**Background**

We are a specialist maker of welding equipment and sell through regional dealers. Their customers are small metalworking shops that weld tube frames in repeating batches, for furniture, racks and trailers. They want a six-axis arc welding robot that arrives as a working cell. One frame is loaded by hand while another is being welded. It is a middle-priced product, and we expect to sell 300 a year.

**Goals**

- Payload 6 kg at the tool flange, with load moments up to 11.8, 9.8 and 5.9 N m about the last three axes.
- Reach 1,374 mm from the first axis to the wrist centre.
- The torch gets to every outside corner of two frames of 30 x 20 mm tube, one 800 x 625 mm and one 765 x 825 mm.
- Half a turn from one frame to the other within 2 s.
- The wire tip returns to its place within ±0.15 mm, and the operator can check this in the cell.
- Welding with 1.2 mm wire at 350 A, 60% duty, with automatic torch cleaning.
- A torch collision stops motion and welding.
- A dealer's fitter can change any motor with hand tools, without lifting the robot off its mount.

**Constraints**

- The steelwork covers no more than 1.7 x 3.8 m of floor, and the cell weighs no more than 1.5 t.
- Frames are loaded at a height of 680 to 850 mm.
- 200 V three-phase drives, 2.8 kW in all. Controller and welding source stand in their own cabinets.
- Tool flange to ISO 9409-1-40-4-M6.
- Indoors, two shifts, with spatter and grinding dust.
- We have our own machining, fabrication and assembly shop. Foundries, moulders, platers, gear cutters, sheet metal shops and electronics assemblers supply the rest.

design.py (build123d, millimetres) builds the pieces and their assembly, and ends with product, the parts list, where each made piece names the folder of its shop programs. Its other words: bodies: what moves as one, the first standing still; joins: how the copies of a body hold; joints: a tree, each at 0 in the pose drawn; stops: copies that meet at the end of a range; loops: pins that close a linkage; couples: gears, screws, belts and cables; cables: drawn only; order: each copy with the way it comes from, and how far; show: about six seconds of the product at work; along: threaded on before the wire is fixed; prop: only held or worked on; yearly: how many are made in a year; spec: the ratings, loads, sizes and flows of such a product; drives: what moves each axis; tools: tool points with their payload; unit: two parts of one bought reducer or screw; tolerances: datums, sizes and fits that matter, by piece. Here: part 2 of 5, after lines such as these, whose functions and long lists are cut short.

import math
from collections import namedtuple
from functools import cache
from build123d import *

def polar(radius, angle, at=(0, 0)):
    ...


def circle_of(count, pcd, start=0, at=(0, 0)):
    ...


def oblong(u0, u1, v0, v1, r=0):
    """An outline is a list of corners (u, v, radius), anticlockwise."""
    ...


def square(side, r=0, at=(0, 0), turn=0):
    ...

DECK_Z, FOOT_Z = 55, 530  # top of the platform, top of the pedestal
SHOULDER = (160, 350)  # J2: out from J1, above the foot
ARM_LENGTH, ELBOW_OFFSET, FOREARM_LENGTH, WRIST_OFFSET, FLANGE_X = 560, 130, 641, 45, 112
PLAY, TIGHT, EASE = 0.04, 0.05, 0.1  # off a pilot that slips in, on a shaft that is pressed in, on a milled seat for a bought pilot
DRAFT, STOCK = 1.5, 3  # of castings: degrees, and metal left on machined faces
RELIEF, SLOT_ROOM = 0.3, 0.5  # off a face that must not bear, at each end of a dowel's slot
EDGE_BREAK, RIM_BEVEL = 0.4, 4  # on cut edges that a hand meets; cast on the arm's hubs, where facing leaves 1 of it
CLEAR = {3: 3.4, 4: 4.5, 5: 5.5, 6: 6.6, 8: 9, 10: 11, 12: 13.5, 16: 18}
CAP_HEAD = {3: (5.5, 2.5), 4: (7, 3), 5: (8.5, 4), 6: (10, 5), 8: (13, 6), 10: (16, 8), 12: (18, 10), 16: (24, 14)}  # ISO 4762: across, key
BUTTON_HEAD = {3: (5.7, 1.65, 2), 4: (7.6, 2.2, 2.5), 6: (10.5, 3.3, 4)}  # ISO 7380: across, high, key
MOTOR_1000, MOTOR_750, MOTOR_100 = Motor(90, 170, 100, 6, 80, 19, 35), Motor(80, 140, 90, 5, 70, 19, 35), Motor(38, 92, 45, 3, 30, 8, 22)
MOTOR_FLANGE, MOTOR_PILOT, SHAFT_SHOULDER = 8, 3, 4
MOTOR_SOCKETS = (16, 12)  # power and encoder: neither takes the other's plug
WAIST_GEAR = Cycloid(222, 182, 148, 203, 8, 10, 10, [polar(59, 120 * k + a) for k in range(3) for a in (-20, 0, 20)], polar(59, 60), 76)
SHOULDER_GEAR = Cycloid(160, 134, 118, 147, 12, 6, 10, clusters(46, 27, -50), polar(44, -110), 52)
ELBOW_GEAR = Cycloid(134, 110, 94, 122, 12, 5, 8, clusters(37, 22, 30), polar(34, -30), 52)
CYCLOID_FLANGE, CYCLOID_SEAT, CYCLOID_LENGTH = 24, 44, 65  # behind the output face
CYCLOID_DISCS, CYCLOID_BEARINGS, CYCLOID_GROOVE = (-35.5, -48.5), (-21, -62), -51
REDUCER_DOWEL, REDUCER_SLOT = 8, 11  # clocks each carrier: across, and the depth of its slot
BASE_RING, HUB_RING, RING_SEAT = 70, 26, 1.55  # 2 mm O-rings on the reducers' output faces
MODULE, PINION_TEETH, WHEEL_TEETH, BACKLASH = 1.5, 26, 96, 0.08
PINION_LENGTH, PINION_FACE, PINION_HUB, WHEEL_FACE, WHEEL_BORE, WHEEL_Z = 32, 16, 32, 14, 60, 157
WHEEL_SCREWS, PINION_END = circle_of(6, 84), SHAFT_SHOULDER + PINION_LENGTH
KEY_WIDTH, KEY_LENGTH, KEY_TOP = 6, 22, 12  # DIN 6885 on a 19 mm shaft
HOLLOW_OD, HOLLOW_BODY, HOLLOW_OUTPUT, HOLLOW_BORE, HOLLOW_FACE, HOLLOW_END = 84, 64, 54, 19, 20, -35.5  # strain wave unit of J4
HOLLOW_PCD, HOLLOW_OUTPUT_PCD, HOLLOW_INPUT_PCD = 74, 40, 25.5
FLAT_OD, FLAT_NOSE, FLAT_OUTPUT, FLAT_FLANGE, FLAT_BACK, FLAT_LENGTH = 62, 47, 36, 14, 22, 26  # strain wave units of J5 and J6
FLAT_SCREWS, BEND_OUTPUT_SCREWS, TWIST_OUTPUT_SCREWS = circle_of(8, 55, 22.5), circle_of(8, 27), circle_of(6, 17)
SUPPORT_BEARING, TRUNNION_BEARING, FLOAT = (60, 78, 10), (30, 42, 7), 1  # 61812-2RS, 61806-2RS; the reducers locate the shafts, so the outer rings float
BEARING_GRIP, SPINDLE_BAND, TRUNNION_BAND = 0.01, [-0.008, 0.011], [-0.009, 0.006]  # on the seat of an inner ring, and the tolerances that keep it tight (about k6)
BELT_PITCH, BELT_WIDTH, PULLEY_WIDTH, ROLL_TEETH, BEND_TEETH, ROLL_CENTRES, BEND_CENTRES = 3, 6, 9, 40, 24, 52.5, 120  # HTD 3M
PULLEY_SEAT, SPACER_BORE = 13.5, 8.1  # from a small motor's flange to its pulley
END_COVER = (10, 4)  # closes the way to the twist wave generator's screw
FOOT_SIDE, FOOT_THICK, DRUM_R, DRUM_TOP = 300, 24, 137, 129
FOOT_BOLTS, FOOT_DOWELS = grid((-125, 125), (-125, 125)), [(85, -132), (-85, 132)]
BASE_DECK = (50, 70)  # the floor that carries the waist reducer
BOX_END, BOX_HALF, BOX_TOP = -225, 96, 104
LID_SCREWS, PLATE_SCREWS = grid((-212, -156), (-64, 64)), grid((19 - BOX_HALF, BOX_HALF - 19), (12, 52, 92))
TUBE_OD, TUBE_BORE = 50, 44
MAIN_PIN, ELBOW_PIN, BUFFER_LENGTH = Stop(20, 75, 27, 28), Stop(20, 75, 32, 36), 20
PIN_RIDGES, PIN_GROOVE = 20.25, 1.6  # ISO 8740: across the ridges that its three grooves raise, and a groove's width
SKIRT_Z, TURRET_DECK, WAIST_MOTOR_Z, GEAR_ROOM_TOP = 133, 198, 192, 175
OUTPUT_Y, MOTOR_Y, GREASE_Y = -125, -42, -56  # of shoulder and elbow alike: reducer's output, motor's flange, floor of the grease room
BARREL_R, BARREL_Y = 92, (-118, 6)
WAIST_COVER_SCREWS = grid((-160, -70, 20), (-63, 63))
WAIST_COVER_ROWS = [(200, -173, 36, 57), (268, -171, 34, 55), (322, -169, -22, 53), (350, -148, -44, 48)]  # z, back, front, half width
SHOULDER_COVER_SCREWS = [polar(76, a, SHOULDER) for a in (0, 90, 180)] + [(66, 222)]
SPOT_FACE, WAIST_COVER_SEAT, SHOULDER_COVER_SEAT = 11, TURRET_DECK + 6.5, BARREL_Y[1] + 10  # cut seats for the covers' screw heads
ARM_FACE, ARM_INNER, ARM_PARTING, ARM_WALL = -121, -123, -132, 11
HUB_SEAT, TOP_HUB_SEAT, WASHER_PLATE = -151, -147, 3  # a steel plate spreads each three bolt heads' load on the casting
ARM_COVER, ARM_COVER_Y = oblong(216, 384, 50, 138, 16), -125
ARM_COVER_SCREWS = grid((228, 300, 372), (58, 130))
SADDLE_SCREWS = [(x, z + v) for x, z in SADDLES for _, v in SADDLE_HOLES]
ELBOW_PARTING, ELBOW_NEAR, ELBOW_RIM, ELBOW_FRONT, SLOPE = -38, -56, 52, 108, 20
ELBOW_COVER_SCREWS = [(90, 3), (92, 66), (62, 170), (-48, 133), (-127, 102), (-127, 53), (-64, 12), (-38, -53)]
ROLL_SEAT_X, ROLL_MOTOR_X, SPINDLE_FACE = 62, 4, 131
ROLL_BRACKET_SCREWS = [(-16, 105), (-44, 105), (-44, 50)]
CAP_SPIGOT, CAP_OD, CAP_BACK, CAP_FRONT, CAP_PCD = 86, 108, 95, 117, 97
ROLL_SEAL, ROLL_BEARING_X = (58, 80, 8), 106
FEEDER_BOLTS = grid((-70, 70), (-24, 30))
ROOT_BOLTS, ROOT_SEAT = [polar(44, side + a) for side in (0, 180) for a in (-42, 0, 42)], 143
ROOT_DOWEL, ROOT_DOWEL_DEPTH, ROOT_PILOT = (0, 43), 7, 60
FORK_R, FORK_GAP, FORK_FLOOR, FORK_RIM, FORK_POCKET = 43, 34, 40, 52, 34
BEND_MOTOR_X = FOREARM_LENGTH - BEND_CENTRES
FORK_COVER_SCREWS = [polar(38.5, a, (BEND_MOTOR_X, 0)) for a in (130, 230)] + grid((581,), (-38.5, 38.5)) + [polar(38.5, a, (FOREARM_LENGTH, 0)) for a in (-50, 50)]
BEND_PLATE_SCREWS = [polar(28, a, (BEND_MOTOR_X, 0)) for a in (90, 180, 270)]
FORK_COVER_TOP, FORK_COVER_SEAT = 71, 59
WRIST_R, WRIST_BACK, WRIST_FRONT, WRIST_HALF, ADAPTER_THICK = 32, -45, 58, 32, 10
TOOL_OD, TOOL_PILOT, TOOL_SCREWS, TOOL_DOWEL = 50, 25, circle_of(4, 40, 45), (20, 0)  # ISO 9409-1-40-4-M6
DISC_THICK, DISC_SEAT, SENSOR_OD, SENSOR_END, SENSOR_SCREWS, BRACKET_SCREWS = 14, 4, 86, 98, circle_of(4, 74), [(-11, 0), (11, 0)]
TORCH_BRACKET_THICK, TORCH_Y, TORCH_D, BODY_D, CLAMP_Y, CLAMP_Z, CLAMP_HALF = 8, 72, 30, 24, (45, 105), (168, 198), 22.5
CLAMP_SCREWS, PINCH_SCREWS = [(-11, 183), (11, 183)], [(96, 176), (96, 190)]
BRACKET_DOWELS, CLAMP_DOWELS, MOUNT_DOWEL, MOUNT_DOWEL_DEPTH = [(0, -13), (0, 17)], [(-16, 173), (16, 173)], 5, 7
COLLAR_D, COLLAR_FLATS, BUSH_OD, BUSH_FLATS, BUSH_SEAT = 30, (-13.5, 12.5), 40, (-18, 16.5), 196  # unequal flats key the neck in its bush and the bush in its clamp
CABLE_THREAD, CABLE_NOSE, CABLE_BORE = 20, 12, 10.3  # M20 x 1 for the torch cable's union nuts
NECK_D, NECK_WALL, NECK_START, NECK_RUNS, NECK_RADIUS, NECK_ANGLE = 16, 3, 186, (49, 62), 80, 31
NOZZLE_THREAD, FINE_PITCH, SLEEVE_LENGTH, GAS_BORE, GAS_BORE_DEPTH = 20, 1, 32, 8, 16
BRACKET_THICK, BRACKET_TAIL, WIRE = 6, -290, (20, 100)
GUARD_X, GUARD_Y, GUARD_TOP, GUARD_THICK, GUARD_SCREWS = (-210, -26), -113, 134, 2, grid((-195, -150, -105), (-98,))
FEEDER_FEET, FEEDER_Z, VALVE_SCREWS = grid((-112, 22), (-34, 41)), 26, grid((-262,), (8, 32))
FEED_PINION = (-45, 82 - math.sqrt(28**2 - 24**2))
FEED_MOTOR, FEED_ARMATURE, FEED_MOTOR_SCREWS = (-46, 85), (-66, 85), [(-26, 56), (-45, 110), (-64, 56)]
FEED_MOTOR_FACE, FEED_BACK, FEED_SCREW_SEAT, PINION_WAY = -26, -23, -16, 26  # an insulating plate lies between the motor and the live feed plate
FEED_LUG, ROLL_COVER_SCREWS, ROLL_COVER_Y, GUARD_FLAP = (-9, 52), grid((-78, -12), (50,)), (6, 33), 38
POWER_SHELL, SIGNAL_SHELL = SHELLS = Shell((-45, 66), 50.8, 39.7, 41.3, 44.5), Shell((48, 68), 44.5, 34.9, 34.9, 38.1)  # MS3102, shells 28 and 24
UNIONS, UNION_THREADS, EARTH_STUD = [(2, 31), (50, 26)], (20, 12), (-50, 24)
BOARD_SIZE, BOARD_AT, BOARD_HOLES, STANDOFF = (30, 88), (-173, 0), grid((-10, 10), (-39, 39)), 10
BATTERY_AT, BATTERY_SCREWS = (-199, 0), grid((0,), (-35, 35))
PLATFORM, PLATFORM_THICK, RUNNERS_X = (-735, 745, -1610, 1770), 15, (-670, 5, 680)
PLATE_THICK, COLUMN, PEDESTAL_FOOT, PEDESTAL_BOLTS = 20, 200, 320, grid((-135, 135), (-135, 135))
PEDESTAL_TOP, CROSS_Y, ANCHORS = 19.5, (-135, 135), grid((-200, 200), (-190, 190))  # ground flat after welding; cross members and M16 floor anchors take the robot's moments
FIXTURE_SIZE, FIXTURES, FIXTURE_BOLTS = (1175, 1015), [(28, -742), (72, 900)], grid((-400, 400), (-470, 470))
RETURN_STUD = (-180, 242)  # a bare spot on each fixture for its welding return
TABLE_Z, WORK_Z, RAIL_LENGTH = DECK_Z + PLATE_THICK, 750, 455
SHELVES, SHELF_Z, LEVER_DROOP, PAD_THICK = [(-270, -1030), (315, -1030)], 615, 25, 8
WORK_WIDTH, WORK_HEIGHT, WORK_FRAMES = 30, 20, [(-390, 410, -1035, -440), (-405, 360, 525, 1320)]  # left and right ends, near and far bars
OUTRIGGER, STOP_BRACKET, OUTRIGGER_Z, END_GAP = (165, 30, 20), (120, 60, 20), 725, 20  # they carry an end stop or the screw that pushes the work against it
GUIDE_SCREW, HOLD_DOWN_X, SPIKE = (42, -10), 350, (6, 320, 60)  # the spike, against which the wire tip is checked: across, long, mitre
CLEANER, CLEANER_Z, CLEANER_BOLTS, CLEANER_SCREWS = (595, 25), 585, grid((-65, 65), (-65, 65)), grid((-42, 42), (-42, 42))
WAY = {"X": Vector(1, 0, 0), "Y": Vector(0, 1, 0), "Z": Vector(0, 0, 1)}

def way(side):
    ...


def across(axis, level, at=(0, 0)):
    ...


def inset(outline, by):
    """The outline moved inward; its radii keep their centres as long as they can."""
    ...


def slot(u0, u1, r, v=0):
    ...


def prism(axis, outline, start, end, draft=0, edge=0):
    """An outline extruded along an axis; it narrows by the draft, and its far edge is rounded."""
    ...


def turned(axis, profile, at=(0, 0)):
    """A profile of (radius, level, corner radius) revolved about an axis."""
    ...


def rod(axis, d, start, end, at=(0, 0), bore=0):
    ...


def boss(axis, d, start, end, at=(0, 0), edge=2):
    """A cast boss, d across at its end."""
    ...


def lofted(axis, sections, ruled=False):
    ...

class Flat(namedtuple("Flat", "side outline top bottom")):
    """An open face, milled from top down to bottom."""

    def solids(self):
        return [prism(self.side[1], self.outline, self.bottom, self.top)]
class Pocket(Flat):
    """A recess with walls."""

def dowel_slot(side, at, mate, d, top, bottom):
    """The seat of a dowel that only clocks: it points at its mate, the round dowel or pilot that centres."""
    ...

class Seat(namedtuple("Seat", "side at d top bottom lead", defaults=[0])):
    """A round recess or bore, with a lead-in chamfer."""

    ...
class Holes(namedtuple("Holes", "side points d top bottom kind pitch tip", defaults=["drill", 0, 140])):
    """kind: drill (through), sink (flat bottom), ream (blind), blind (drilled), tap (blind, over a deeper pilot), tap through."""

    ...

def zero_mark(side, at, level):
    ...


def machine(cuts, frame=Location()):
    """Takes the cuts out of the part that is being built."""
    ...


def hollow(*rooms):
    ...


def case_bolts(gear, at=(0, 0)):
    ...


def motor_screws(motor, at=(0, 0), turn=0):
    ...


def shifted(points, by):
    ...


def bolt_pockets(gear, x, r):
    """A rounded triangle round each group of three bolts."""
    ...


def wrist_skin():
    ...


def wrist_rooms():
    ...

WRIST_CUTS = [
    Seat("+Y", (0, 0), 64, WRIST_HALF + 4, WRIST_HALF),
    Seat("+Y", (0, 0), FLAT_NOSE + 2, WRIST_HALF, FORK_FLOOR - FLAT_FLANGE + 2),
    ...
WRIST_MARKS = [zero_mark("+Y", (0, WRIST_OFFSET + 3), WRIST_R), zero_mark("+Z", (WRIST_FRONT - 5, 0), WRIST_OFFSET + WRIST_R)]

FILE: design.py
def make_wrist_housing():
    with BuildPart() as housing:
        add(wrist_skin())
        hollow(*wrist_rooms())
        machine(WRIST_CUTS + WRIST_MARKS)
    return housing.part


# ---- Covers
def cast_cover(skin, room, cuts):
    with BuildPart() as cover:
        add(skin)
        hollow(room)
        machine(cuts)
    return cover.part


def waist_cover_casting():
    def body(wall):
        rows = [(z - wall * (k == 3) - 2 * wall * (k == 0), oblong(back + wall, front - wall * (1.4 if k > 1 else 1), wall - half, half - wall, 16 - wall)) for k, (z, back, front, half) in enumerate(WAIST_COVER_ROWS)]
        return lofted("Z", rows, ruled=True)

    with BuildPart() as skin:
        add(body(0))
        add(prism("Z", oblong(-175, 37.5, -70, 70, 10), TURRET_DECK - 2, TURRET_DECK + 8, DRAFT, 1.5))
    with BuildPart() as room:
        add(body(5))
        add(prism("X", [(-46, 190, 0), (-1, 190, 0), (-4, 250, 14), (-43, 250, 14)], 24, 40))  # way for the harness
    return skin.part, room.part


WAIST_COVER_CUTS = [Flat("-Z", oblong(-180, 42, -74, 74), TURRET_DECK - 3, TURRET_DECK), Holes("-Z", WAIST_COVER_SCREWS, CLEAR[5], TURRET_DECK, TURRET_DECK + 8),
                    Holes("+Z", WAIST_COVER_SCREWS, SPOT_FACE, TURRET_DECK + 8, WAIST_COVER_SEAT, "sink")]


def make_waist_cover():
    return cast_cover(*waist_cover_casting(), WAIST_COVER_CUTS)


def shoulder_cover_casting():
    root = [(81, 210, 12), (158, 210, 12), (218, 292, 24), (218, 408, 24), (102, 408, 24)]
    waist = [(110, 270, 14), (180, 270, 14), (214, 298, 24), (214, 404, 24), (107, 404, 24)]
    crown = [(122, 310, 24), (180, 310, 14), (200, 326, 24), (200, 390, 28), (120, 390, 28)]
    with BuildPart() as skin:
        add(lofted("Y", [(10, root), (44, inset(root, 1)), (106, waist), (137, crown)], ruled=True))
        add(prism("Y", square(172, 86, SHOULDER), BARREL_Y[1] - 2, BARREL_Y[1] + 8, DRAFT))
        add(prism("Y", [(56, 207, 10), (161, 207, 12), (226, 296, 10), (200, 330, 10), (56, 330, 10)], BARREL_Y[1] - 2, BARREL_Y[1] + 8, DRAFT))
        add([boss("Y", SPOT_FACE, BARREL_Y[1], SHOULDER_COVER_SEAT + 2, p, 1) for p in SHOULDER_COVER_SCREWS])  # pads under the screws
    return skin.part, lofted("Y", [(0, inset(root, 4.5)), (43, inset(root, 6)), (104, inset(waist, 5.5)), (132, inset(crown, 4))], ruled=True)


SHOULDER_COVER_CUTS = [Flat("-Y", oblong(52, 250, 203, 440), BARREL_Y[1] - 3, BARREL_Y[1]), Holes("-Y", SHOULDER_COVER_SCREWS, CLEAR[5], BARREL_Y[1], SHOULDER_COVER_SEAT + 2),
                       Holes("+Y", SHOULDER_COVER_SCREWS, SPOT_FACE + 5, SHOULDER_COVER_SEAT + STOCK, SHOULDER_COVER_SEAT, "sink")]


def make_shoulder_cover():
    return cast_cover(*shoulder_cover_casting(), SHOULDER_COVER_CUTS)


def elbow_cover_casting():
    outline = [(-46, -67, 27), (103, -13, 23), (103, 184, 12), (64, 184, 36), (-139, 110, 17), (-139, 46, 17), (-73, 8, 33)]
    dome = lambda rows: lofted("Y", [(y, square(side, r, turn=SLOPE)) for y, side, r in rows], ruled=True)
    with BuildPart() as skin:
        add(prism("Y", outline, ELBOW_RIM - 2, ELBOW_RIM + 7, DRAFT, 4))
        add(dome([(ELBOW_RIM + 1, 92, 24), (77, 90, 26), (100, 76, 32), (106, 64, 28)]))
    return skin.part, dome([(ELBOW_RIM - 4, 83, 20), (75, 81, 22), (101, 62, 27)])


ELBOW_COVER_CUTS = [Flat("-Y", oblong(-143, 107, -68, 188), ELBOW_RIM - 3, ELBOW_RIM), Holes("-Y", ELBOW_COVER_SCREWS, CLEAR[4], ELBOW_RIM, ELBOW_RIM + 7)]


def make_elbow_cover():
    return cast_cover(*elbow_cover_casting(), ELBOW_COVER_CUTS)


def fork_cover_casting():
    with BuildPart() as skin:
        add(prism("Y", slot(BEND_MOTOR_X, FOREARM_LENGTH, FORK_R), FORK_RIM - 2, FORK_COVER_SEAT, DRAFT, 1))
        add(prism("Y", slot(BEND_MOTOR_X, FOREARM_LENGTH, FORK_R - 8), FORK_COVER_SEAT, FORK_COVER_TOP, 8, 7))
    return skin.part, prism("Y", slot(BEND_MOTOR_X, FOREARM_LENGTH, FORK_R - 11), FORK_RIM - 2, FORK_COVER_TOP - 4, 8, 4)


FORK_COVER_CUTS = [Flat("-Y", slot(BEND_MOTOR_X, FOREARM_LENGTH, FORK_R + 4), FORK_RIM - 3, FORK_RIM), Holes("-Y", FORK_COVER_SCREWS, CLEAR[3], FORK_RIM, FORK_COVER_SEAT)]


def make_fork_cover():
    return cast_cover(*fork_cover_casting(), FORK_COVER_CUTS)


# ---- Sheet metal
def pierce(axis, points, d, start, end):
    hollow([rod(axis, d, start, end, p) for p in points])


class Fold(namedtuple("Fold", "axis line thick radius")):
    """A sheet that is bent about an axis; the metal lies to the left of the line."""

    def side(self, by):
        for before, here, after in zip([None] + self.line, self.line, self.line[1:] + [None]):
            p = Vector(*here)
            a = ((p - Vector(*before)) if before else (Vector(*after) - p)).normalized()
            b = (Vector(*after) - p).normalized() if after else a
            q = p + Vector(-a.Y - b.Y, a.X + b.X) * (by / (1 + a.dot(b)))
            yield q.X, q.Y, (self.radius + (self.thick - by if a.cross(b).Z > 0 else by)) if before and after else 0

    def solid(self, start, end):
        return prism(self.axis, [*self.side(0), *reversed(list(self.side(self.thick)))], start, end)


def make_arm_cover():
    with BuildPart() as cover:
        add(prism("Y", ARM_COVER, ARM_COVER_Y, ARM_INNER))
        pierce("Y", ARM_COVER_SCREWS + SADDLE_SCREWS, CLEAR[4], ARM_COVER_Y, ARM_INNER)
    return cover.part


def make_box_lid():  # carries cell and board, and lifts out with the waist turned aside
    with BuildPart() as lid:
        add(prism("Z", oblong(-222, -146, -72, 72, 8), BOX_TOP, BOX_TOP + 2))
        pierce("Z", LID_SCREWS, CLEAR[4], BOX_TOP, BOX_TOP + 2)
        pierce("Z", shifted(BOARD_HOLES, BOARD_AT) + shifted(BATTERY_SCREWS, BATTERY_AT), CLEAR[3], BOX_TOP, BOX_TOP + 2)
    return lid.part


SOCKET_SCREWS = [p[:2] for shell in SHELLS for p in square(shell.pitch, 0, shell.at)]
CONNECTOR_PLATE_HOLES = [Holes("-X", SOCKET_SCREWS, 3, BOX_END - 3, BOX_END, "tap through")]


def make_connector_plate():
    with BuildPart() as plate:
        add(prism("X", oblong(10 - BOX_HALF, BOX_HALF - 10, 4, 100, 6), BOX_END - 3, BOX_END))
        pierce("X", PLATE_SCREWS, CLEAR[4], BOX_END - 3, BOX_END)
        pierce("X", [EARTH_STUD], CLEAR[6], BOX_END - 3, BOX_END)
        for at, d in [*zip(UNIONS, UNION_THREADS), *((shell.at, shell.back) for shell in SHELLS)]:
            pierce("X", [at], d + 0.5, BOX_END - 3, BOX_END)
        machine(CONNECTOR_PLATE_HOLES)
    return plate.part


def make_washer_plate(gear):
    with BuildPart() as plate:
        add(prism("Z", bolt_pockets(gear, 0, gear.bolt + 0.5)[0], 0, WASHER_PLATE))
        pierce("Z", gear.bolts[:3], CLEAR[gear.bolt], 0, WASHER_PLATE)
    return plate.part


def make_shoulder_washer_plate():
    return make_washer_plate(SHOULDER_GEAR)


def make_elbow_washer_plate():
    return make_washer_plate(ELBOW_GEAR)


ROLL_MOTOR = (0, ELBOW_OFFSET - ROLL_CENTRES)
ROLL_BRACKET_FOLD = Fold("Z", [(-54, MOTOR_Y), (ROLL_MOTOR_X + 3, MOTOR_Y), (ROLL_MOTOR_X + 3, 24)], 3, 3)


def make_roll_motor_bracket():
    z = ROLL_MOTOR[1]
    with BuildPart() as bracket:
        add(ROLL_BRACKET_FOLD.solid(z - 36, z + 36))
        hollow([prism("Y", oblong(-8, 20, z + edge, z + edge + 20, 2), -50, 30) for edge in (-44, 24)])
        hollow([prism("Y", oblong(x - 2.25, x + 2.25, v - 4, v + 4, 2.25), -50, -30) for x, v in ROLL_BRACKET_SCREWS])  # slots to tighten the belt
        pierce("X", [ROLL_MOTOR], MOTOR_100.pilot + 0.4, 0, 10)
        pierce("X", motor_screws(MOTOR_100, ROLL_MOTOR), CLEAR[3], 0, 10)
    return bracket.part


def make_bend_motor_plate():
    at = (BEND_MOTOR_X, 0)
    with BuildPart() as plate:
        add(rod("Y", 2 * FORK_POCKET - 2, FORK_FLOOR, FORK_FLOOR + 3, at, MOTOR_100.pilot + 0.4))
        hollow([prism("Y", slot(x - 1, x + 1, 2.25, z), FORK_FLOOR, FORK_FLOOR + 3) for x, z in BEND_PLATE_SCREWS])  # slots to tighten the belt
        pierce("Y", motor_screws(MOTOR_100, at), CLEAR[3], FORK_FLOOR, FORK_FLOOR + 3)
    return plate.part


FEEDER_BRACKET_FOLD = Fold("Y", [(BRACKET_TAIL, 120), (BRACKET_TAIL, 0), (100, 0)], BRACKET_THICK, BRACKET_THICK)
FEEDER_BRACKET_HOLES = [Holes("+Z", FEEDER_FEET, 6, BRACKET_THICK, 0, "tap through"), Holes("+Z", GUARD_SCREWS, 5, BRACKET_THICK, 0, "tap through"),
                        Holes("+Z", VALVE_SCREWS, CLEAR[4], BRACKET_THICK, 0)]
FEEDER_BRACKET_OUTLINE = [(-300, -8, 0), (-232, -8, 10), (-214, -114, 6), (-22, -114, 6), (0, -46, 10), (88, -46, 8), (88, 52, 8), (-300, 52, 0)]
FEEDER_BRACKET_WINDOW = oblong(-200, -135, -70, 20, 12)  # way for the feeder's leads


def make_feeder_bracket(broken=True):
    with BuildPart() as bracket:
        add(FEEDER_BRACKET_FOLD.solid(-120, 60))
        add(prism("Z", FEEDER_BRACKET_OUTLINE, -1, 130), mode=Mode.INTERSECT)
        hollow(prism("Z", FEEDER_BRACKET_WINDOW, 0, BRACKET_THICK))
        if broken:
            faces = bracket.faces().sort_by(SortBy.AREA)[-4:]
            bend = bracket.faces().filter_by(GeomType.CYLINDER).sort_by(SortBy.AREA)[-2:]
            chamfer([edge for face in faces for edge in face.edges() if edge not in bend.edges()], EDGE_BREAK)
        pierce("Z", FEEDER_BOLTS, CLEAR[8], 0, BRACKET_THICK)
        pierce("X", [WIRE], UNION_THREADS[1] + 0.5, BRACKET_TAIL, BRACKET_TAIL + BRACKET_THICK)
        machine(FEEDER_BRACKET_HOLES)
    return bracket.part


GUARD_FOLD = Fold("X", [(-66, GUARD_TOP), (GUARD_Y, GUARD_TOP), (GUARD_Y, BRACKET_THICK), (-86, BRACKET_THICK)], GUARD_THICK, 3)
GUARD_END_FOLD, GUARD_END_Z = Fold("Z", [(GUARD_X[1], GUARD_Y), (GUARD_X[1] + 6, GUARD_Y), (GUARD_X[1] + 6, GUARD_Y + GUARD_FLAP)], GUARD_THICK, 3), (BRACKET_THICK + 6, GUARD_TOP - 6)


def make_feeder_guard():
    with BuildPart() as guard:
        add([GUARD_FOLD.solid(*GUARD_X), GUARD_END_FOLD.solid(*GUARD_END_Z)])
        with BuildSketch(across("Y", GUARD_Y, (sum(GUARD_X) / 2, 80))):
            with GridLocations(42, 46, 4, 2):
                RectangleRounded(34, 36, 3)
        extrude(amount=5, both=True, mode=Mode.SUBTRACT)
        pierce("Z", GUARD_SCREWS, CLEAR[5], 0, 10)
        pierce("Z", GUARD_SCREWS, 10, GUARD_TOP - 5, GUARD_TOP)  # for the driver
    return guard.part


TORCH_BRACKET_FOLD = Fold("X", [(-20, SENSOR_END), (CLAMP_Y[0], SENSOR_END), (CLAMP_Y[0], CLAMP_Z[1])], TORCH_BRACKET_THICK, 12)


def bracket_leg_cuts(side, face, bolts, dowels):
    """Two clearance holes, a reamed hole for one dowel and a slot for the other."""
    inward = -way(side).dot(WAY[side[1]])
    back = face + inward * TORCH_BRACKET_THICK
    return [Holes(side, bolts, CLEAR[6], face, back), Holes(side, dowels[1:], MOUNT_DOWEL, face, back + inward, "ream"), dowel_slot(side, *dowels, MOUNT_DOWEL, face, back + inward)]


TORCH_BRACKET_CUTS = bracket_leg_cuts("-Z", SENSOR_END, BRACKET_SCREWS, BRACKET_DOWELS) + bracket_leg_cuts("+Y", CLAMP_Y[0], CLAMP_SCREWS, CLAMP_DOWELS)


def make_torch_bracket():
    with BuildPart() as bracket:
        add(TORCH_BRACKET_FOLD.solid(-CLAMP_HALF, CLAMP_HALF))
        machine(TORCH_BRACKET_CUTS)
    return bracket.part


def flats(pair, d, top, bottom):
    """Two flats on a collar, d across."""
    return [Pocket("+Z", oblong(*sorted((x, x + math.copysign(14, x))), -d / 2 - 4, d / 2 + 4, 5.5), top, bottom) for x in pair]


def keyed_recess(pair, d, top, bottom, y=0):
    """The recess that takes such a collar in one position only."""
    return Pocket("+Z", oblong(pair[0] - PLAY / 2, pair[1] + PLAY / 2, y - d / 2 - 0.2, y + d / 2 + 0.2, 5.5), top, bottom)


CLAMP_SLIT = 2
CLAMP_CUTS = [keyed_recess(BUSH_FLATS, BUSH_OD, CLAMP_Z[1], BUSH_SEAT, TORCH_Y), Seat("+Z", (0, TORCH_Y), TORCH_D + 2, CLAMP_Z[1], BUSH_SEAT), Seat("+Z", (0, TORCH_Y), TORCH_D, BUSH_SEAT, CLAMP_Z[0] - 1),
              Holes("-Y", CLAMP_SCREWS, 6, CLAMP_Y[0], CLAMP_Y[0] + 10, "tap"), Holes("-Y", CLAMP_DOWELS, MOUNT_DOWEL, CLAMP_Y[0], CLAMP_Y[0] + MOUNT_DOWEL_DEPTH + 1, "ream"),
              Holes("+X", PINCH_SCREWS, 10, CLAMP_HALF, 16, "sink"), Holes("+X", PINCH_SCREWS, CLEAR[5], 16, 0.5), Holes("+X", PINCH_SCREWS, 5, 0, -16, "tap")]


def make_torch_clamp():
    with BuildPart() as clamp:
        add(prism("Z", oblong(-CLAMP_HALF, CLAMP_HALF, *CLAMP_Y, 3), *CLAMP_Z))
        hollow(prism("Z", oblong(-CLAMP_SLIT / 2, CLAMP_SLIT / 2, TORCH_Y, CLAMP_Y[1]), *CLAMP_Z))
        machine(CLAMP_CUTS)
    return clamp.part


# ---- Turned pieces, about z
def stepped(start, steps, edge, out):
    """A profile from (diameter, where it ends), with its outer corners chamfered and slight steps coned; out is 1 for a shaft and -1 for a bore."""
    profile = []
    for k, (d, end) in enumerate(steps):
        first, last = k == 0 or out * (d - steps[k - 1][0]) > 2 * edge, k == len(steps) - 1 or out * (d - steps[k + 1][0]) > 2 * edge
        profile += [(d / 2 - out * edge, start), (d / 2, start + edge)] if first else [(d / 2, start)]
        profile += [(d / 2, end - edge), (d / 2 - out * edge, end)] if last else [(d / 2, end - (abs(d - steps[k + 1][0]) <= 2 * edge))]
        start = end
    return profile


class Round(namedtuple("Round", "outside inside")):
    @classmethod
    def of(cls, start, outside, inside, edge=0.5):
        return cls(stepped(start, outside, edge, 1), stepped(start, inside, edge, -1))

    def solid(self):
        return turned("Z", self.outside + self.inside[::-1])


def teeth(module, count, start, end, backlash=BACKLASH, tip=1, root=1.25):
    """A spur gear of 20 degrees with a tooth on x."""
    pitch = module * count / 2
    base, low, high = pitch * math.cos(math.radians(20)), pitch - root * module, pitch + tip * module
    roll = lambda r: math.tan(math.acos(min(1, base / r))) - math.acos(min(1, base / r))
    half = lambda r: math.degrees((math.pi * module / 2 - backlash) / (2 * pitch) + roll(pitch) - roll(r))
    edges = []
    for k in range(count):
        at = lambda r, side, ahead=0: polar(r, 360 * (k + ahead) / count + side * half(r))
        flank = (max(base, low), (max(base, low) + high) / 2, high)
        for side in (-1, 1):
            edges.append(Edge.make_three_point_arc(*(at(r, side) for r in flank)))
            edges += [Edge.make_line(at(low, side), at(base, side))] if base > low else []
        edges += [Edge.make_line(at(high, -1), at(high, 1)), Edge.make_line(at(low, 1), at(low, -1, 1))]
    return Solid.extrude(Pos(0, 0, start) * Face(Wire(edges)), (0, 0, end - start))


def gear_cut(module, count, start, end):
    """Cuts teeth into the blank that is being built."""
    hollow(rod("Z", module * (count + 4), start, end) - teeth(module, count, start, end, tip=1.1))


PINION = Round.of(0, [(PINION_HUB, PINION_LENGTH - PINION_FACE), (MODULE * (PINION_TEETH + 2), PINION_LENGTH)], [(MOTOR_750.shaft, PINION_LENGTH)])
KEYWAY_TOP = KEY_TOP + 0.3


def make_input_pinion():
    with BuildPart() as pinion:
        add(PINION.solid())
        gear_cut(MODULE, PINION_TEETH, PINION_LENGTH - PINION_FACE, PINION_LENGTH)
        hollow(prism("Z", oblong(0, KEYWAY_TOP, -KEY_WIDTH / 2, KEY_WIDTH / 2), 0, PINION_LENGTH))
    return pinion.part


WHEEL = Round.of(0, [(MODULE * (WHEEL_TEETH + 2), WHEEL_FACE), (66, GEAR_ROOM_TOP - WHEEL_Z)], [(WHEEL_BORE, GEAR_ROOM_TOP - WHEEL_Z)])
WHEEL_CUTS = [Holes("+Z", WHEEL_SCREWS, 11, WHEEL_FACE, 7, "sink"), Holes("+Z", WHEEL_SCREWS, CLEAR[6], 7, 0)]


def make_waist_wheel():
    with BuildPart() as wheel:
        add(WHEEL.solid())
        machine(WHEEL_CUTS)
        gear_cut(MODULE, WHEEL_TEETH, 0, WHEEL_FACE)
    return wheel.part


CABLE_TUBE = Round.of(BASE_DECK[0], [(TUBE_OD + TIGHT, BASE_DECK[1] - RING_SEAT), (TUBE_OD + 4, BASE_DECK[1] + 3), (TUBE_OD, TURRET_DECK + 3)], [(TUBE_BORE, TURRET_DECK + 3)], 0.8)


def make_cable_tube():
    with BuildPart() as tube:
        add(CABLE_TUBE.solid())
    return tube.part


ROLL_OUTPUT_X = ROLL_SEAT_X + HOLLOW_FACE
SPINDLE = Round.of(ROLL_OUTPUT_X - 2, [(ROLL_SEAL[0], ROLL_BEARING_X - 1), (SUPPORT_BEARING[0] + BEARING_GRIP, ROLL_BEARING_X + SUPPORT_BEARING[2]), (65, CAP_FRONT + 2), (104, SPINDLE_FACE)],
                   [(HOLLOW_OUTPUT, ROLL_OUTPUT_X), (28, ROLL_OUTPUT_X + 2), (17, ROLL_OUTPUT_X + 10), (48, SPINDLE_FACE - 5), (ROOT_PILOT, SPINDLE_FACE)])
SPINDLE_HOLES = [Holes("-Z", circle_of(12, HOLLOW_OUTPUT_PCD), CLEAR[3], ROLL_OUTPUT_X, ROLL_OUTPUT_X + 10), Holes("+Z", ROOT_BOLTS, 5, SPINDLE_FACE, CAP_FRONT + 2, "tap through"),
                 dowel_slot("+Z", ROOT_DOWEL, (0, 0), 5, SPINDLE_FACE, SPINDLE_FACE - 6)]


def make_roll_spindle():
    with BuildPart() as spindle:
        add(SPINDLE.solid())
        machine(SPINDLE_HOLES)
    return spindle.part


LINER = Round.of(10, [(16.6, ROLL_OUTPUT_X + 2), (17 + TIGHT, ROLL_OUTPUT_X + 10), (21, ROLL_OUTPUT_X + 13)], [(14, ROLL_OUTPUT_X + 13)], 0.3)


def make_cable_liner():
    with BuildPart() as liner:
        add(LINER.solid())
    return liner.part


BEARING_CAP = Round.of(CAP_BACK, [(CAP_SPIGOT - PLAY, ELBOW_FRONT), (CAP_OD, CAP_FRONT)], [(ROLL_SEAL[1], CAP_BACK + ROLL_SEAL[2]), (73, ROLL_BEARING_X - FLOAT), (SUPPORT_BEARING[1], CAP_FRONT)])
CAP_CUTS = [Holes("+Z", circle_of(4, CAP_PCD, 45), 8, CAP_FRONT, CAP_FRONT - 5, "sink"), Holes("+Z", circle_of(4, CAP_PCD, 45), CLEAR[4], CAP_FRONT - 5, ELBOW_FRONT)]


def make_bearing_cap():
    with BuildPart() as cap:
        add(BEARING_CAP.solid())
        machine(CAP_CUTS)
    return cap.part


TRUNNION = Round.of(WRIST_HALF - 7, [(TRUNNION_BEARING[0] + BEARING_GRIP, WRIST_HALF), (34, FORK_GAP), (FLAT_NOSE - PLAY, FORK_FLOOR), (FLAT_OD + 1, FORK_FLOOR + 4)], [(22, FORK_FLOOR + 4)])
TRUNNION_HOLES = [Holes("+Z", FLAT_SCREWS, CLEAR[3], FORK_FLOOR + 4, FORK_FLOOR)]


def make_trunnion():
    with BuildPart() as trunnion:
        add(TRUNNION.solid())
        machine(TRUNNION_HOLES)
    return trunnion.part


PULLEY_SPACER = Round.of(SHAFT_SHOULDER, [(13, PULLEY_SEAT)], [(SPACER_BORE, PULLEY_SEAT)], 0.2)


def make_pulley_spacer():  # the end screw clamps the pulley through it on the shaft's shoulder
    with BuildPart() as spacer:
        add(PULLEY_SPACER.solid())
    return spacer.part


TWIST_MOTOR_X, ADAPTER_FRONT = WRIST_FRONT - 2, WRIST_FRONT + ADAPTER_THICK
TWIST_OUTPUT_X = ADAPTER_FRONT + FLAT_BACK
ADAPTER = Round.of(TWIST_MOTOR_X, [(61 - PLAY, WRIST_FRONT + RELIEF), (2 * WRIST_R, ADAPTER_FRONT)], [(MOTOR_100.pilot, ADAPTER_FRONT - 4.5), (FLAT_OUTPUT, ADAPTER_FRONT)], 0.3)  # bears on its spigot's end, under the screws
ADAPTER_CUTS = [Holes("+Z", motor_screws(MOTOR_100), 6, ADAPTER_FRONT, TWIST_MOTOR_X + 6, "sink"), Holes("+Z", motor_screws(MOTOR_100), CLEAR[3], TWIST_MOTOR_X + 6, TWIST_MOTOR_X),
                Holes("+Z", FLAT_SCREWS, CLEAR[3], ADAPTER_FRONT, TWIST_MOTOR_X)]


def make_motor_adapter():
    with BuildPart() as adapter:
        add(ADAPTER.solid())
        machine(ADAPTER_CUTS)
    return adapter.part


TOOL_FLANGE = Round.of(TWIST_OUTPUT_X - 2, [(TOOL_OD, FLANGE_X)], [(FLAT_OUTPUT, TWIST_OUTPUT_X), (8, TWIST_OUTPUT_X + 9), (TOOL_PILOT, FLANGE_X)], 0.3)
TOOL_FLANGE_HOLES = [Holes("-Z", TWIST_OUTPUT_SCREWS, CLEAR[4], TWIST_OUTPUT_X, TWIST_OUTPUT_X + 9), Holes("+Z", TOOL_SCREWS, 6, FLANGE_X, FLANGE_X - 11, "tap"),
                     Holes("+Z", [TOOL_DOWEL], 6, FLANGE_X, FLANGE_X - 7, "ream")]
TOOL_FLANGE_MARKS = [zero_mark("+Y", (0, TWIST_OUTPUT_X + 3), TOOL_OD / 2)]


def make_tool_flange():
    with BuildPart() as flange:
        add(TOOL_FLANGE.solid())
        machine(TOOL_FLANGE_HOLES + TOOL_FLANGE_MARKS)
    return flange.part


DISC = Round.of(-5, [(TOOL_PILOT - 2 * PLAY, 0), (SENSOR_OD, DISC_THICK)], [(14, DISC_THICK)])
DISC_CUTS = [Holes("+Z", TOOL_SCREWS, 13, DISC_THICK, DISC_SEAT, "sink"), Holes("+Z", TOOL_SCREWS, CLEAR[6], DISC_SEAT, 0), Holes("+Z", SENSOR_SCREWS, CLEAR[5], DISC_THICK, 0), Holes("+Z", [TOOL_DOWEL], 6.1, DISC_THICK, 0)]


def make_insulating_disc():
    with BuildPart() as disc:
        add(DISC.solid())
        machine(DISC_CUTS)
    return disc.part


MOTOR_INSULATOR = 90
MOTOR_INSULATOR_CUTS = [Holes("+Y", FEED_MOTOR_SCREWS, 8, FEED_BACK, FEED_MOTOR_FACE), Holes("+Y", [FEED_PINION], PINION_WAY - 3, FEED_BACK, FEED_MOTOR_FACE)]


def make_motor_insulator():
    with BuildPart() as plate:
        add(prism("Y", square(MOTOR_INSULATOR, 0, FEED_MOTOR), FEED_MOTOR_FACE, FEED_BACK))
        machine(MOTOR_INSULATOR_CUTS)
    return plate.part


BODY_BACK, COLLAR_Z = CLAMP_Z[0] - 8, (NECK_START + 16, NECK_START + 20)
TORCH_BODY = Round.of(BODY_BACK - CABLE_NOSE, [(CABLE_THREAD, BODY_BACK), (BODY_D + TIGHT, COLLAR_Z[0]), (COLLAR_D, COLLAR_Z[1])], [(CABLE_BORE, NECK_START), (NECK_D + 0.1, COLLAR_Z[1])], 0.3)

CLAMP_BUSH = Round.of(BODY_BACK, [(TORCH_D - PLAY, BUSH_SEAT), (BUSH_OD, COLLAR_Z[1])], [(BODY_D, COLLAR_Z[1])], 0.5)
TORCH_BODY_CUTS = flats(COLLAR_FLATS, COLLAR_D, COLLAR_Z[1], COLLAR_Z[0] - 0.5)
CLAMP_BUSH_CUTS = [keyed_recess(COLLAR_FLATS, COLLAR_D, *COLLAR_Z[::-1]), *flats(BUSH_FLATS, BUSH_OD, COLLAR_Z[1], BUSH_SEAT - 0.5)]


def make_torch_body():
    with BuildPart() as body:
        add(TORCH_BODY.solid())
        machine(TORCH_BODY_CUTS)
    return body.part


def make_clamp_bush():  # keeps the welding voltage off the clamp
    with BuildPart() as bush:
        add(CLAMP_BUSH.solid())
        machine(CLAMP_BUSH_CUTS)
    return bush.part


def swan_neck(od, bore, start=0, short=0):
    with BuildPart() as neck:
        with BuildLine(Plane.YZ):
            first = Line((0, start), (0, NECK_RUNS[0]))
            bend = JernArc(first @ 1, first % 1, NECK_RADIUS, NECK_ANGLE)
            Line(bend @ 1, bend @ 1 + (bend % 1) * (NECK_RUNS[1] - short))
        with BuildSketch(Plane.XY.offset(start)):
            Circle(od / 2)
            Circle(bore / 2, mode=Mode.SUBTRACT)
        sweep()
    return neck.part


def make_torch_neck():
    return swan_neck(NECK_D, NECK_D - 2 * NECK_WALL)


TIP_HOLDER = Round(stepped(-10, [(NECK_D - 2 * NECK_WALL - 0.1, 0), (13, 20)], 0.3, 1),  # the gas passes round the wire's liner
                   [(GAS_BORE / 2 + 0.3, -10), (GAS_BORE / 2, -9.7), (GAS_BORE / 2, GAS_BORE_DEPTH - 10), (2.5, GAS_BORE_DEPTH - 9.5), (2.5, 10), (3, 10), (3, 19.7), (3.3, 20)])
GAS_HOLES = [Holes("+X", [(0, 4)], 2.5, 6.5, -6.5)]


def make_tip_holder():
    with BuildPart() as holder:
        add(TIP_HOLDER.solid())
        machine(GAS_HOLES)
    return holder.part


NOZZLE_SLEEVE, SLEEVE_THREAD = Round.of(-SLEEVE_LENGTH, [(23, -28), (NOZZLE_THREAD, 0)], [(NECK_D, 0)], 0.7), 25.5
NOZZLE = Round([(11.2, -28), (11.5, -27.7), (11.5, 26), (9, 43)], [(10.5, -28), (10.2, -27.7), (10.2, -24), (NOZZLE_THREAD / 2, -23.8), (NOZZLE_THREAD / 2, 3), (9.5, 3), (9.5, 25), (7.5, 39), (7.5, 42.7), (7.8, 43)])
NOZZLE_TAP = 31


def make_nozzle_sleeve():
    with BuildPart() as sleeve:
        add(NOZZLE_SLEEVE.solid())
    return sleeve.part


def make_gas_nozzle():
    with BuildPart() as nozzle:
        add(NOZZLE.solid())
    return nozzle.part


def make_battery_board():
    with BuildPart() as board:
        with BuildSketch():
            Rectangle(*BOARD_SIZE)
            with Locations(*BOARD_HOLES):
                Circle(1.6, mode=Mode.SUBTRACT)
        extrude(amount=1.6)
    return board.part


# ---- Steelwork of the cell
PLATFORM_HOLES = [Holes("+Z", PEDESTAL_BOLTS, 12, PLATFORM_THICK, 0, "tap through"),
                  Holes("+Z", [p for at in FIXTURES for p in shifted(FIXTURE_BOLTS, at)] + shifted(CLEANER_BOLTS, CLEANER), 10, PLATFORM_THICK, 0, "tap through")]
PEDESTAL_TOP_CUTS = [Flat("+Z", square(FOOT_SIDE + 2), PLATE_THICK, PEDESTAL_TOP), Holes("+Z", FOOT_BOLTS, 16, PEDESTAL_TOP, 0, "tap through"), Holes("+Z", FOOT_DOWELS, 10, PEDESTAL_TOP, PEDESTAL_TOP - 12, "ream")]
PEDESTAL_FOOT_HOLES = [Holes("+Z", PEDESTAL_BOLTS, CLEAR[12], PLATE_THICK, 0)]
FIXTURE_HOLES = [Holes("+Z", FIXTURE_BOLTS, CLEAR[10], PLATE_THICK, 0), Holes("+Z", [RETURN_STUD], 10, PLATE_THICK, 0, "tap through")]
CLEANER_TOP_HOLES = [Holes("+Z", CLEANER_SCREWS, 6, 10, 0, "tap through")]
PLATFORM_OUTLINE, PEDESTAL_FOOT_OUTLINE = oblong(*PLATFORM, 10), square(PEDESTAL_FOOT, 10)
FIXTURE_OUTLINE = oblong(*(side * size / 2 for size in FIXTURE_SIZE for side in (-1, 1)), 5)


def steel_plate(outline, thick, holes=(), d=0, cuts=(), broken=()):
    """broken: the levels of the faces whose edges are broken."""
    with BuildPart() as plate:
        add(prism("Z", outline, 0, thick))
        for z in broken:
            chamfer(plate.edges().filter_by_position(Axis.Z, z, z), EDGE_BREAK)
        if holes:
            pierce("Z", holes, d, 0, thick)
        machine(cuts)
    return plate.part


def make_platform(broken=(0, PLATFORM_THICK)):
    return steel_plate(PLATFORM_OUTLINE, PLATFORM_THICK, ANCHORS, CLEAR[16], PLATFORM_HOLES, broken)


def make_fixture_plate(broken=(PLATE_THICK,)):
    return steel_plate(FIXTURE_OUTLINE, PLATE_THICK, cuts=FIXTURE_HOLES, broken=broken)


def make_pedestal_foot(broken=(PLATE_THICK,)):
    return steel_plate(PEDESTAL_FOOT_OUTLINE, PLATE_THICK, cuts=PEDESTAL_FOOT_HOLES, broken=broken)


def make_pedestal_top(cuts=PEDESTAL_TOP_CUTS):
    return steel_plate(square(FOOT_SIDE, 10), PLATE_THICK, [(0, 0)], 60, cuts)


def make_cleaner_foot():
    return steel_plate(square(170, 6), 10, CLEANER_BOLTS + [(0, 0)], CLEAR[10])


def make_cleaner_top():
    return steel_plate(square(104, 6), 10, cuts=CLEANER_TOP_HOLES)


Tube = namedtuple("Tube", "w h wall length")
RUNNER, PEDESTAL_COLUMN, CLEANER_POST = Tube(60, 40, 3, 3300), Tube(COLUMN, COLUMN, 6, FOOT_Z - TABLE_Z - PEDESTAL_TOP), Tube(50, 50, 4, CLEANER_Z - DECK_Z - 20)
WIDE_POST, POST, TALL_POST, RAIL = Tube(40, 60, 4, WORK_Z - TABLE_Z), Tube(40, 40, 4, WORK_Z - TABLE_Z), Tube(40, 40, 4, 725), Tube(40, 25, 2.5, RAIL_LENGTH)
BLOCK, REST_WIDTH, REST_FOLD = (70, 50, 20), 30, Fold("Y", [polar(104, 120), (0, 0), polar(104, 60)], 5, 6)
CROSS_MEMBER = RUNNER._replace(length=RUNNERS_X[1] - RUNNERS_X[0] - RUNNER.w)
CLAMP_POST_HOLES = [Holes("+X", [(0, WORK_Z + WORK_HEIGHT / 2 - TABLE_Z)], CLEAR[8], TALL_POST.w / 2, -TALL_POST.w / 2)]


def box_tube(tube):
    with BuildPart() as part:
        with BuildSketch():
            RectangleRounded(tube.w, tube.h, 2 * tube.wall)
            RectangleRounded(tube.w - 2 * tube.wall, tube.h - 2 * tube.wall, tube.wall, mode=Mode.SUBTRACT)
        extrude(amount=tube.length)
    return part.part


def make_runner():
    return box_tube(RUNNER)


def make_cross_member():
    return box_tube(CROSS_MEMBER)


def make_pedestal_column():
    return box_tube(PEDESTAL_COLUMN)


def make_cleaner_post():
    return box_tube(CLEANER_POST)


def make_wide_post():
    return box_tube(WIDE_POST)


def make_post():
    return box_tube(POST)


def make_tall_post():
    return box_tube(TALL_POST)


def make_clamp_post():
    with BuildPart() as post:
        add(box_tube(TALL_POST))
        machine(CLAMP_POST_HOLES)
    return post.part


def make_spike():
    d, length, mitre = SPIKE
    with BuildPart() as spike:
        add(rod("Z", d, 0, length + 2 * d))
        split(bisect_by=Plane(Pos(0, 0, length) * Rot(0, -mitre, 0)), keep=Keep.BOTTOM)
    return spike.part


def make_rail():
    return box_tube(RAIL)


def make_work_frame(left, right, near, far):
    """The work: two bars and a tie, tacked together."""
    with BuildPart() as frame:
        add([across("X", left, (y, WORK_HEIGHT / 2)) * box_tube(Tube(WORK_WIDTH, WORK_HEIGHT, 1.5, right - left)) for y in (near, far)])
        add(across("Y", far + 1 - WORK_WIDTH / 2, (left + 25, WORK_HEIGHT / 2)) * box_tube(Tube(WORK_WIDTH, WORK_HEIGHT, 1.5, far - near + 2 - WORK_WIDTH)))
    return frame.part


STOP_BRACKET_HOLES = [Holes("+Z", [GUIDE_SCREW], 8, STOP_BRACKET[2], 0, "tap through")]


def flat_bar(length, width, thick, cuts=()):
    return steel_plate(oblong(0, length, -width / 2, width / 2), thick, cuts=cuts)


def make_outrigger():
    return flat_bar(*OUTRIGGER)


def make_stop_bracket():
    return flat_bar(*STOP_BRACKET, STOP_BRACKET_HOLES)


def make_stop_block():
    with BuildPart() as block:
        Box(*BLOCK, align=(Align.CENTER, Align.CENTER, Align.MIN))
    return block.part


JAW_WIDTH, JAW_THICK, JAW_ENDS = 30, 12, (-12, 58)
JAW_HOLES = [Holes("+Z", [(0, 0)], 8, JAW_THICK, 0, "tap through")]


def make_screw_jaw():
    return steel_plate(oblong(-JAW_WIDTH / 2, JAW_WIDTH / 2, *JAW_ENDS), JAW_THICK, cuts=JAW_HOLES)


def make_locator():
    return steel_plate(oblong(-JAW_WIDTH / 2, JAW_WIDTH / 2, *JAW_ENDS), JAW_THICK)


def make_tube_rest():
    with BuildPart() as rest:
        add(REST_FOLD.solid(-REST_WIDTH / 2, REST_WIDTH / 2))
    return rest.part


# ---- Bought: fasteners, bearings and seals
@cache
def make_screw(standard, d, length):
    head, high, key = (CAP_HEAD[d][0], d, CAP_HEAD[d][1]) if standard == "ISO4762" else BUTTON_HEAD[d]
    crown = [(head / 2, 0.9 * high), (0.45 * head, high)] if standard == "ISO4762" else [(head / 2, 0.15 * high), (0.42 * head, 0.6 * high), (0.25 * head, high)]
    with BuildPart() as screw:
        add(turned("Z", [(0, -length), (0.38 * d, -length), (d / 2, 0.12 * d - length), (d / 2, 0), (head / 2, 0), *crown, (0, high)]))
        with BuildSketch(Plane.XY.offset(high)):
            RegularPolygon(key / 2, 6, major_radius=False)
        extrude(amount=-0.55 * high, mode=Mode.SUBTRACT)
    return screw.part


def make_washer(bore, od, thick):
    return rod("Z", od, 0, thick, bore=bore)


def make_dowel(d, length):
    return turned("Z", [(0, 0), *stepped(0, [(d, length)], d / 10, 1), (0, length)])


def make_stop_pin():
    end = MAIN_PIN.d / 5
    with BuildPart() as pin:
        add(make_dowel(MAIN_PIN.d, MAIN_PIN.length))
        add([rod("Z", 4 * PIN_GROOVE, end, MAIN_PIN.length - end, at) for at in circle_of(3, PIN_RIDGES - 4 * PIN_GROOVE)])
        hollow([rod("Z", PIN_GROOVE, 0, MAIN_PIN.length, at) for at in circle_of(3, MAIN_PIN.d)])
    return pin.part


def make_grease_plug():
    with BuildPart() as plug:
        add(rod("Z", 10, -8, 0))
        with BuildSketch():
            RegularPolygon(2.5, 6, major_radius=False)
        extrude(amount=-4, mode=Mode.SUBTRACT)
    return plug.part


def make_standoff(flats, length, thread, stud, depth):
    with BuildPart() as post:
        with BuildSketch():
            RegularPolygon(flats / 2, 6, major_radius=False)
        extrude(amount=length)
        if stud:
            add(rod("Z", thread, -stud, 0))
        hollow(rod("Z", thread, length - depth, length))
    return post.part


def make_buffer(pin):
    return rod("Z", pin.sleeve, pin.length - BUFFER_LENGTH, pin.length, bore=pin.d - 0.6)


def make_thrust_pad(d):
    return rod("Z", d, 0, PAD_THICK, bore=8)


def make_nut(d, flats, high):
    with BuildPart() as nut:
        with BuildSketch():
            RegularPolygon(flats / 2, 6, major_radius=False)
            Circle(d / 2, mode=Mode.SUBTRACT)
        extrude(amount=high)
    return nut.part


def make_o_ring(bore, cord):
    with BuildPart() as ring:
        Torus((bore + cord) / 2, cord / 2)
    return ring.part


def make_bearing_ring(bore, od, width, outer):
    pitch, ball = (bore + od) / 2, (od - bore) / 4
    with BuildPart() as ring:
        add(Round.of(0, [(od if outer else pitch - 0.6 * ball, width)], [(pitch + 0.6 * ball if outer else bore, width)], 0.3).solid())
        with Locations((0, 0, width / 2)):
            Torus(pitch / 2, 0.52 * ball, mode=Mode.SUBTRACT)
        if outer:  # its two lip seals are drawn as part of it
            add([rod("Z", pitch + ball, z, z + 0.6, bore=pitch - 0.6 * ball + 0.1) for z in (0.4, width - 1)])
    return ring.part


def make_bearing_balls(bore, od, width):
    pitch, ball = (bore + od) / 2, (od - bore) / 4
    with BuildPart() as balls:
        add(rod("Z", pitch + 0.35 * ball, width / 2 - 0.2 * ball, width / 2 + 0.6 * ball, bore=pitch - 0.35 * ball))  # cage
        with Locations((0, 0, width / 2)), PolarLocations(pitch / 2, 20):
            Sphere(ball / 2)
    return balls.part


def make_shaft_seal(shaft, od, width):
    r, out = shaft / 2, od / 2
    return turned("Z", [(r + 2, 0), (out - 0.7, 0), (out, 0.8), (out, width), (out - 2.5, width), (out - 2.5, 2.2), (r + 3, 2.2), (r + 3, width - 0.5), (r + 1.8, width - 0.5), (r, 0.72 * width)])


def make_shaft_key():
    return prism("X", oblong(-KEY_WIDTH / 2, KEY_WIDTH / 2, 9, 9 + KEY_LENGTH, KEY_WIDTH / 2), KEY_TOP - KEY_WIDTH, KEY_TOP)


# ---- Bought: servomotors, with the flange on z = 0 and the shaft up
def motor_bays(m):
    """Diameter and span of the room for each inner part, from the flange back."""
    ring, bore = round(0.86 * m.side), 2 * m.shaft + 4
    spans = {"front": (bore, 0.02, 0.09), "stator": (ring, 0.11, 0.53), "rear": (bore, 0.55, 0.62), "brake": (ring, 0.64, 0.77), "encoder": (0.7 * m.side - 5, 0.82, 0.97)}
    return {name: (d, -b * m.length, -a * m.length) for name, (d, a, b) in spans.items()}


def bearing_span(m):
    return motor_bays(m)["rear"][1] - motor_bays(m)["front"][1]


def motor_sockets(m):
    return [(y, 70 - m.length + z) for y, z in ((0, 12), (0, -12))]


@cache
def make_motor_case(m):
    with BuildPart() as case:
        add(prism("Z", square(m.side, 11 if m.side > 40 else 4), -MOTOR_FLANGE, 0))
        with BuildSketch(Plane.XY.offset(-MOTOR_FLANGE)):
            RegularPolygon(m.side / 2 - 1, 8, major_radius=False, rotation=22.5)
        extrude(amount=MOTOR_FLANGE - 0.8 * m.length)
        add(turned("Z", [(0, -m.length), (0.35 * m.side, -m.length, 2), (0.35 * m.side, -0.8 * m.length), (0, -0.8 * m.length)]))
        add(turned("Z", [(0, 0), (m.pilot / 2, 0), (m.pilot / 2, MOTOR_PILOT - 0.4), (m.pilot / 2 - 0.4, MOTOR_PILOT), (0, MOTOR_PILOT)]))
        if m.side > 40:
            add([rod("X", d, -m.side / 2 - 8, 2 - m.side / 2, at) for d, at in zip(MOTOR_SOCKETS, motor_sockets(m))])
            hollow(rod("Z", m.pilot + 6.5, -1.2, 0, bore=m.pilot + 2.5))  # groove for the O-ring
        pierce("Z", motor_screws(m), CLEAR[m.screw] if m.side > 40 else m.screw, -MOTOR_FLANGE, 0)
        hollow([rod("Z", *bay) for bay in motor_bays(m).values()], rod("Z", m.shaft + 3.4, -0.9 * m.length, MOTOR_PILOT))
    return case.part


@cache
def make_motor_rotor(m):
    with BuildPart() as rotor:
        add(turned("Z", [(0, -0.93 * m.length), *stepped(-0.93 * m.length, [(m.shaft + 3, -0.48 * m.length), (m.side / 2, -0.16 * m.length), (m.shaft + 3, SHAFT_SHOULDER), (m.shaft, m.reach)], 0.3, 1), (0, m.reach)]))
        hollow(make_shaft_key() if m.side > 40 else prism("Z", oblong(3.5, 5, -4, 4), PULLEY_SEAT, m.reach))
        hollow(rod("Z", 6 if m.side > 40 else 4, m.reach - 14, m.reach))
    return rotor.part


@cache
def make_motor_insert(m, bay):
    """Stator, bearing, brake or encoder."""
    d, low, high = motor_bays(m)[bay]
    return Round.of(low, [(d, high)], [(m.side / 2 + 1 if bay == "stator" else m.shaft + 3.06, high)], 0.5).solid()


@cache
def make_motor_plug(d):
    return turned("Z", [(d / 2, -6), (d / 2 + 2, -6), (d / 2 + 2, 8), (d / 2, 10), (d / 2 - 2, 18), (0, 18), (0, 0), (d / 2, 0)])


# ---- Bought: cycloidal reducers, with the output face up on z = 0
def carrier_posts(g):
    return circle_of(6, (g.input + g.nose - 26) / 2, 30), (g.nose - 26 - g.input) / 2 - 6


def make_cycloid_case(g):
    back = 2 - CYCLOID_LENGTH
    with BuildPart() as case:
        add(Round.of(back, [(g.nose, -CYCLOID_SEAT), (g.od, -CYCLOID_FLANGE), (g.nose, -6)], [(g.nose - 14, -6)]).solid())
        hollow(rod("Z", g.nose + 2, CYCLOID_GROOVE - 1.4, CYCLOID_GROOVE + 1.4, bore=g.nose - 3.2))  # groove for the O-ring
        pierce("Z", case_bolts(g), CLEAR[g.case_bolt], -CYCLOID_SEAT, -CYCLOID_FLANGE)
    return case.part


def make_cycloid_carrier(g):
    posts, post = carrier_posts(g)
    with BuildPart() as carrier:
        add(Round.of(-22, [(g.nose - 26, -9), (g.output, 0)], [(TUBE_OD + 6 if g is WAIST_GEAR else 8, 0)]).solid())
        add([rod("Z", post, -50, -22, p) for p in posts])
        add(rod("Z", g.nose - 26, -CYCLOID_LENGTH, -50, bore=g.input + 0.1))
        pierce("Z", g.bolts, g.bolt, -19, 0)
        pierce("Z", [g.dowel], REDUCER_DOWEL, -11, 0)
    return carrier.part


def make_cycloid_disc(g):
    posts, post = carrier_posts(g)
    with BuildPart() as disc:
        add(rod("Z", g.nose - 16, 0, 12, bore=g.input + 0.1))  # without its lobes and needles
        pierce("Z", posts, post, 0, 12)
    return disc.part


def make_cycloid_bearing(g):
    return Round.of(0, [(g.nose - 14, 11)], [(g.nose - 25.9, 11)]).solid()


def make_cycloid_eccentric():
    with BuildPart() as eccentric:
        add([rod("Z", ELBOW_GEAR.input, -CYCLOID_LENGTH, -23, bore=28), rod("Z", ELBOW_GEAR.input + 4, -49.9, -48.6, bore=28)])
        hollow(teeth(MODULE, PINION_TEETH, -CYCLOID_LENGTH, -46, backlash=0, tip=1.2, root=1.05))
    return eccentric.part


def make_waist_input():
    seat = BASE_DECK[1] - WHEEL_Z
    with BuildPart() as sleeve:
        add(Round.of(seat - 28, [(WHEEL_BORE, seat), (100, seat + 14), (WAIST_GEAR.input, -23)], [(TUBE_OD + 4, -23)]).solid())
        pierce("Z", WHEEL_SCREWS, 6, seat, seat + 14)
    return sleeve.part


# ---- Bought: strain wave reducers and belt drives
def make_hollow_unit_case():
    with BuildPart() as case:
        add(Round.of(-28.5, [(HOLLOW_BODY, 0), (HOLLOW_OD, 7), (HOLLOW_BODY, HOLLOW_FACE - 3)], [(24.4, 2), (HOLLOW_OUTPUT + 0.1, HOLLOW_FACE - 3)]).solid())
        pierce("Z", circle_of(12, HOLLOW_PCD), CLEAR[3], 0, 7)
    return case.part


def make_hollow_unit_output():
    with BuildPart() as output:
        add(Round.of(2.3, [(HOLLOW_OUTPUT, HOLLOW_FACE)], [(24.4, HOLLOW_FACE)]).solid())
        pierce("Z", circle_of(12, HOLLOW_OUTPUT_PCD), 3, HOLLOW_FACE - 7, HOLLOW_FACE)
    return output.part


def make_hollow_unit_input():
    with BuildPart() as shaft:
        add(Round.of(HOLLOW_END, [(32, -29), (24.3, HOLLOW_FACE + 1)], [(HOLLOW_BORE, HOLLOW_FACE + 1)], 0.3).solid())
        pierce("Z", circle_of(6, HOLLOW_INPUT_PCD), 3, HOLLOW_END, HOLLOW_END + 6)
    return shaft.part


def make_flat_unit_case():
    with BuildPart() as case:
        add(Round.of(-FLAT_LENGTH, [(FLAT_OUTPUT, -FLAT_BACK), (FLAT_OD, -FLAT_FLANGE), (FLAT_NOSE, -3)], [(24.1, -10), (FLAT_OUTPUT + 0.1, -3)], 0.3).solid())
        pierce("Z", FLAT_SCREWS, CLEAR[3], -FLAT_BACK, -FLAT_FLANGE)
    return case.part


def make_flat_unit_output(holes, bore=0):
    with BuildPart() as output:
        add(turned("Z", [(0, -9.7), *stepped(-9.7, [(FLAT_OUTPUT, 0)], 0.3, 1), (0, 0)]))
        pierce("Z", holes, 4, -9, 0)
        if bore:
            hollow(rod("Z", bore, -END_COVER[1], 0), rod("Z", bore - 1.5, -9.7, 0))
    return output.part


def flatted(start, end):
    """An 8 mm shaft with its flat."""
    return rod("Z", MOTOR_100.shaft, start, end) - prism("Z", oblong(3.5, 5, -4, 4), start, end)


def make_bend_wave_generator():
    seat = -FLAT_FLANGE - PULLEY_SEAT
    with BuildPart() as generator:
        add([rod("Z", 24, -FLAT_LENGTH, -10.2), rod("Z", 12, seat, -FLAT_LENGTH), flatted(seat - 8.5, seat)])
        hollow(rod("Z", 4, seat - 8.5, seat + 2))
    return generator.part


def make_twist_wave_generator():
    """Its hub is drawn against the motor shaft's shoulder by a screw in the shaft's end."""
    motor = TWIST_MOTOR_X - TWIST_OUTPUT_X
    with BuildPart() as generator:
        add([rod("Z", 24, -FLAT_LENGTH, -10.2), rod("Z", 13, motor + SHAFT_SHOULDER, -FLAT_LENGTH)])
        hollow(rod("Z", MOTOR_100.shaft, motor, motor + PULLEY_SEAT + 0.5), flatted(motor, motor + MOTOR_100.reach + 0.3), rod("Z", CLEAR[4], motor, 0))
    return generator.part


def pitch_radius(count):
    return count * BELT_PITCH / (2 * math.pi)
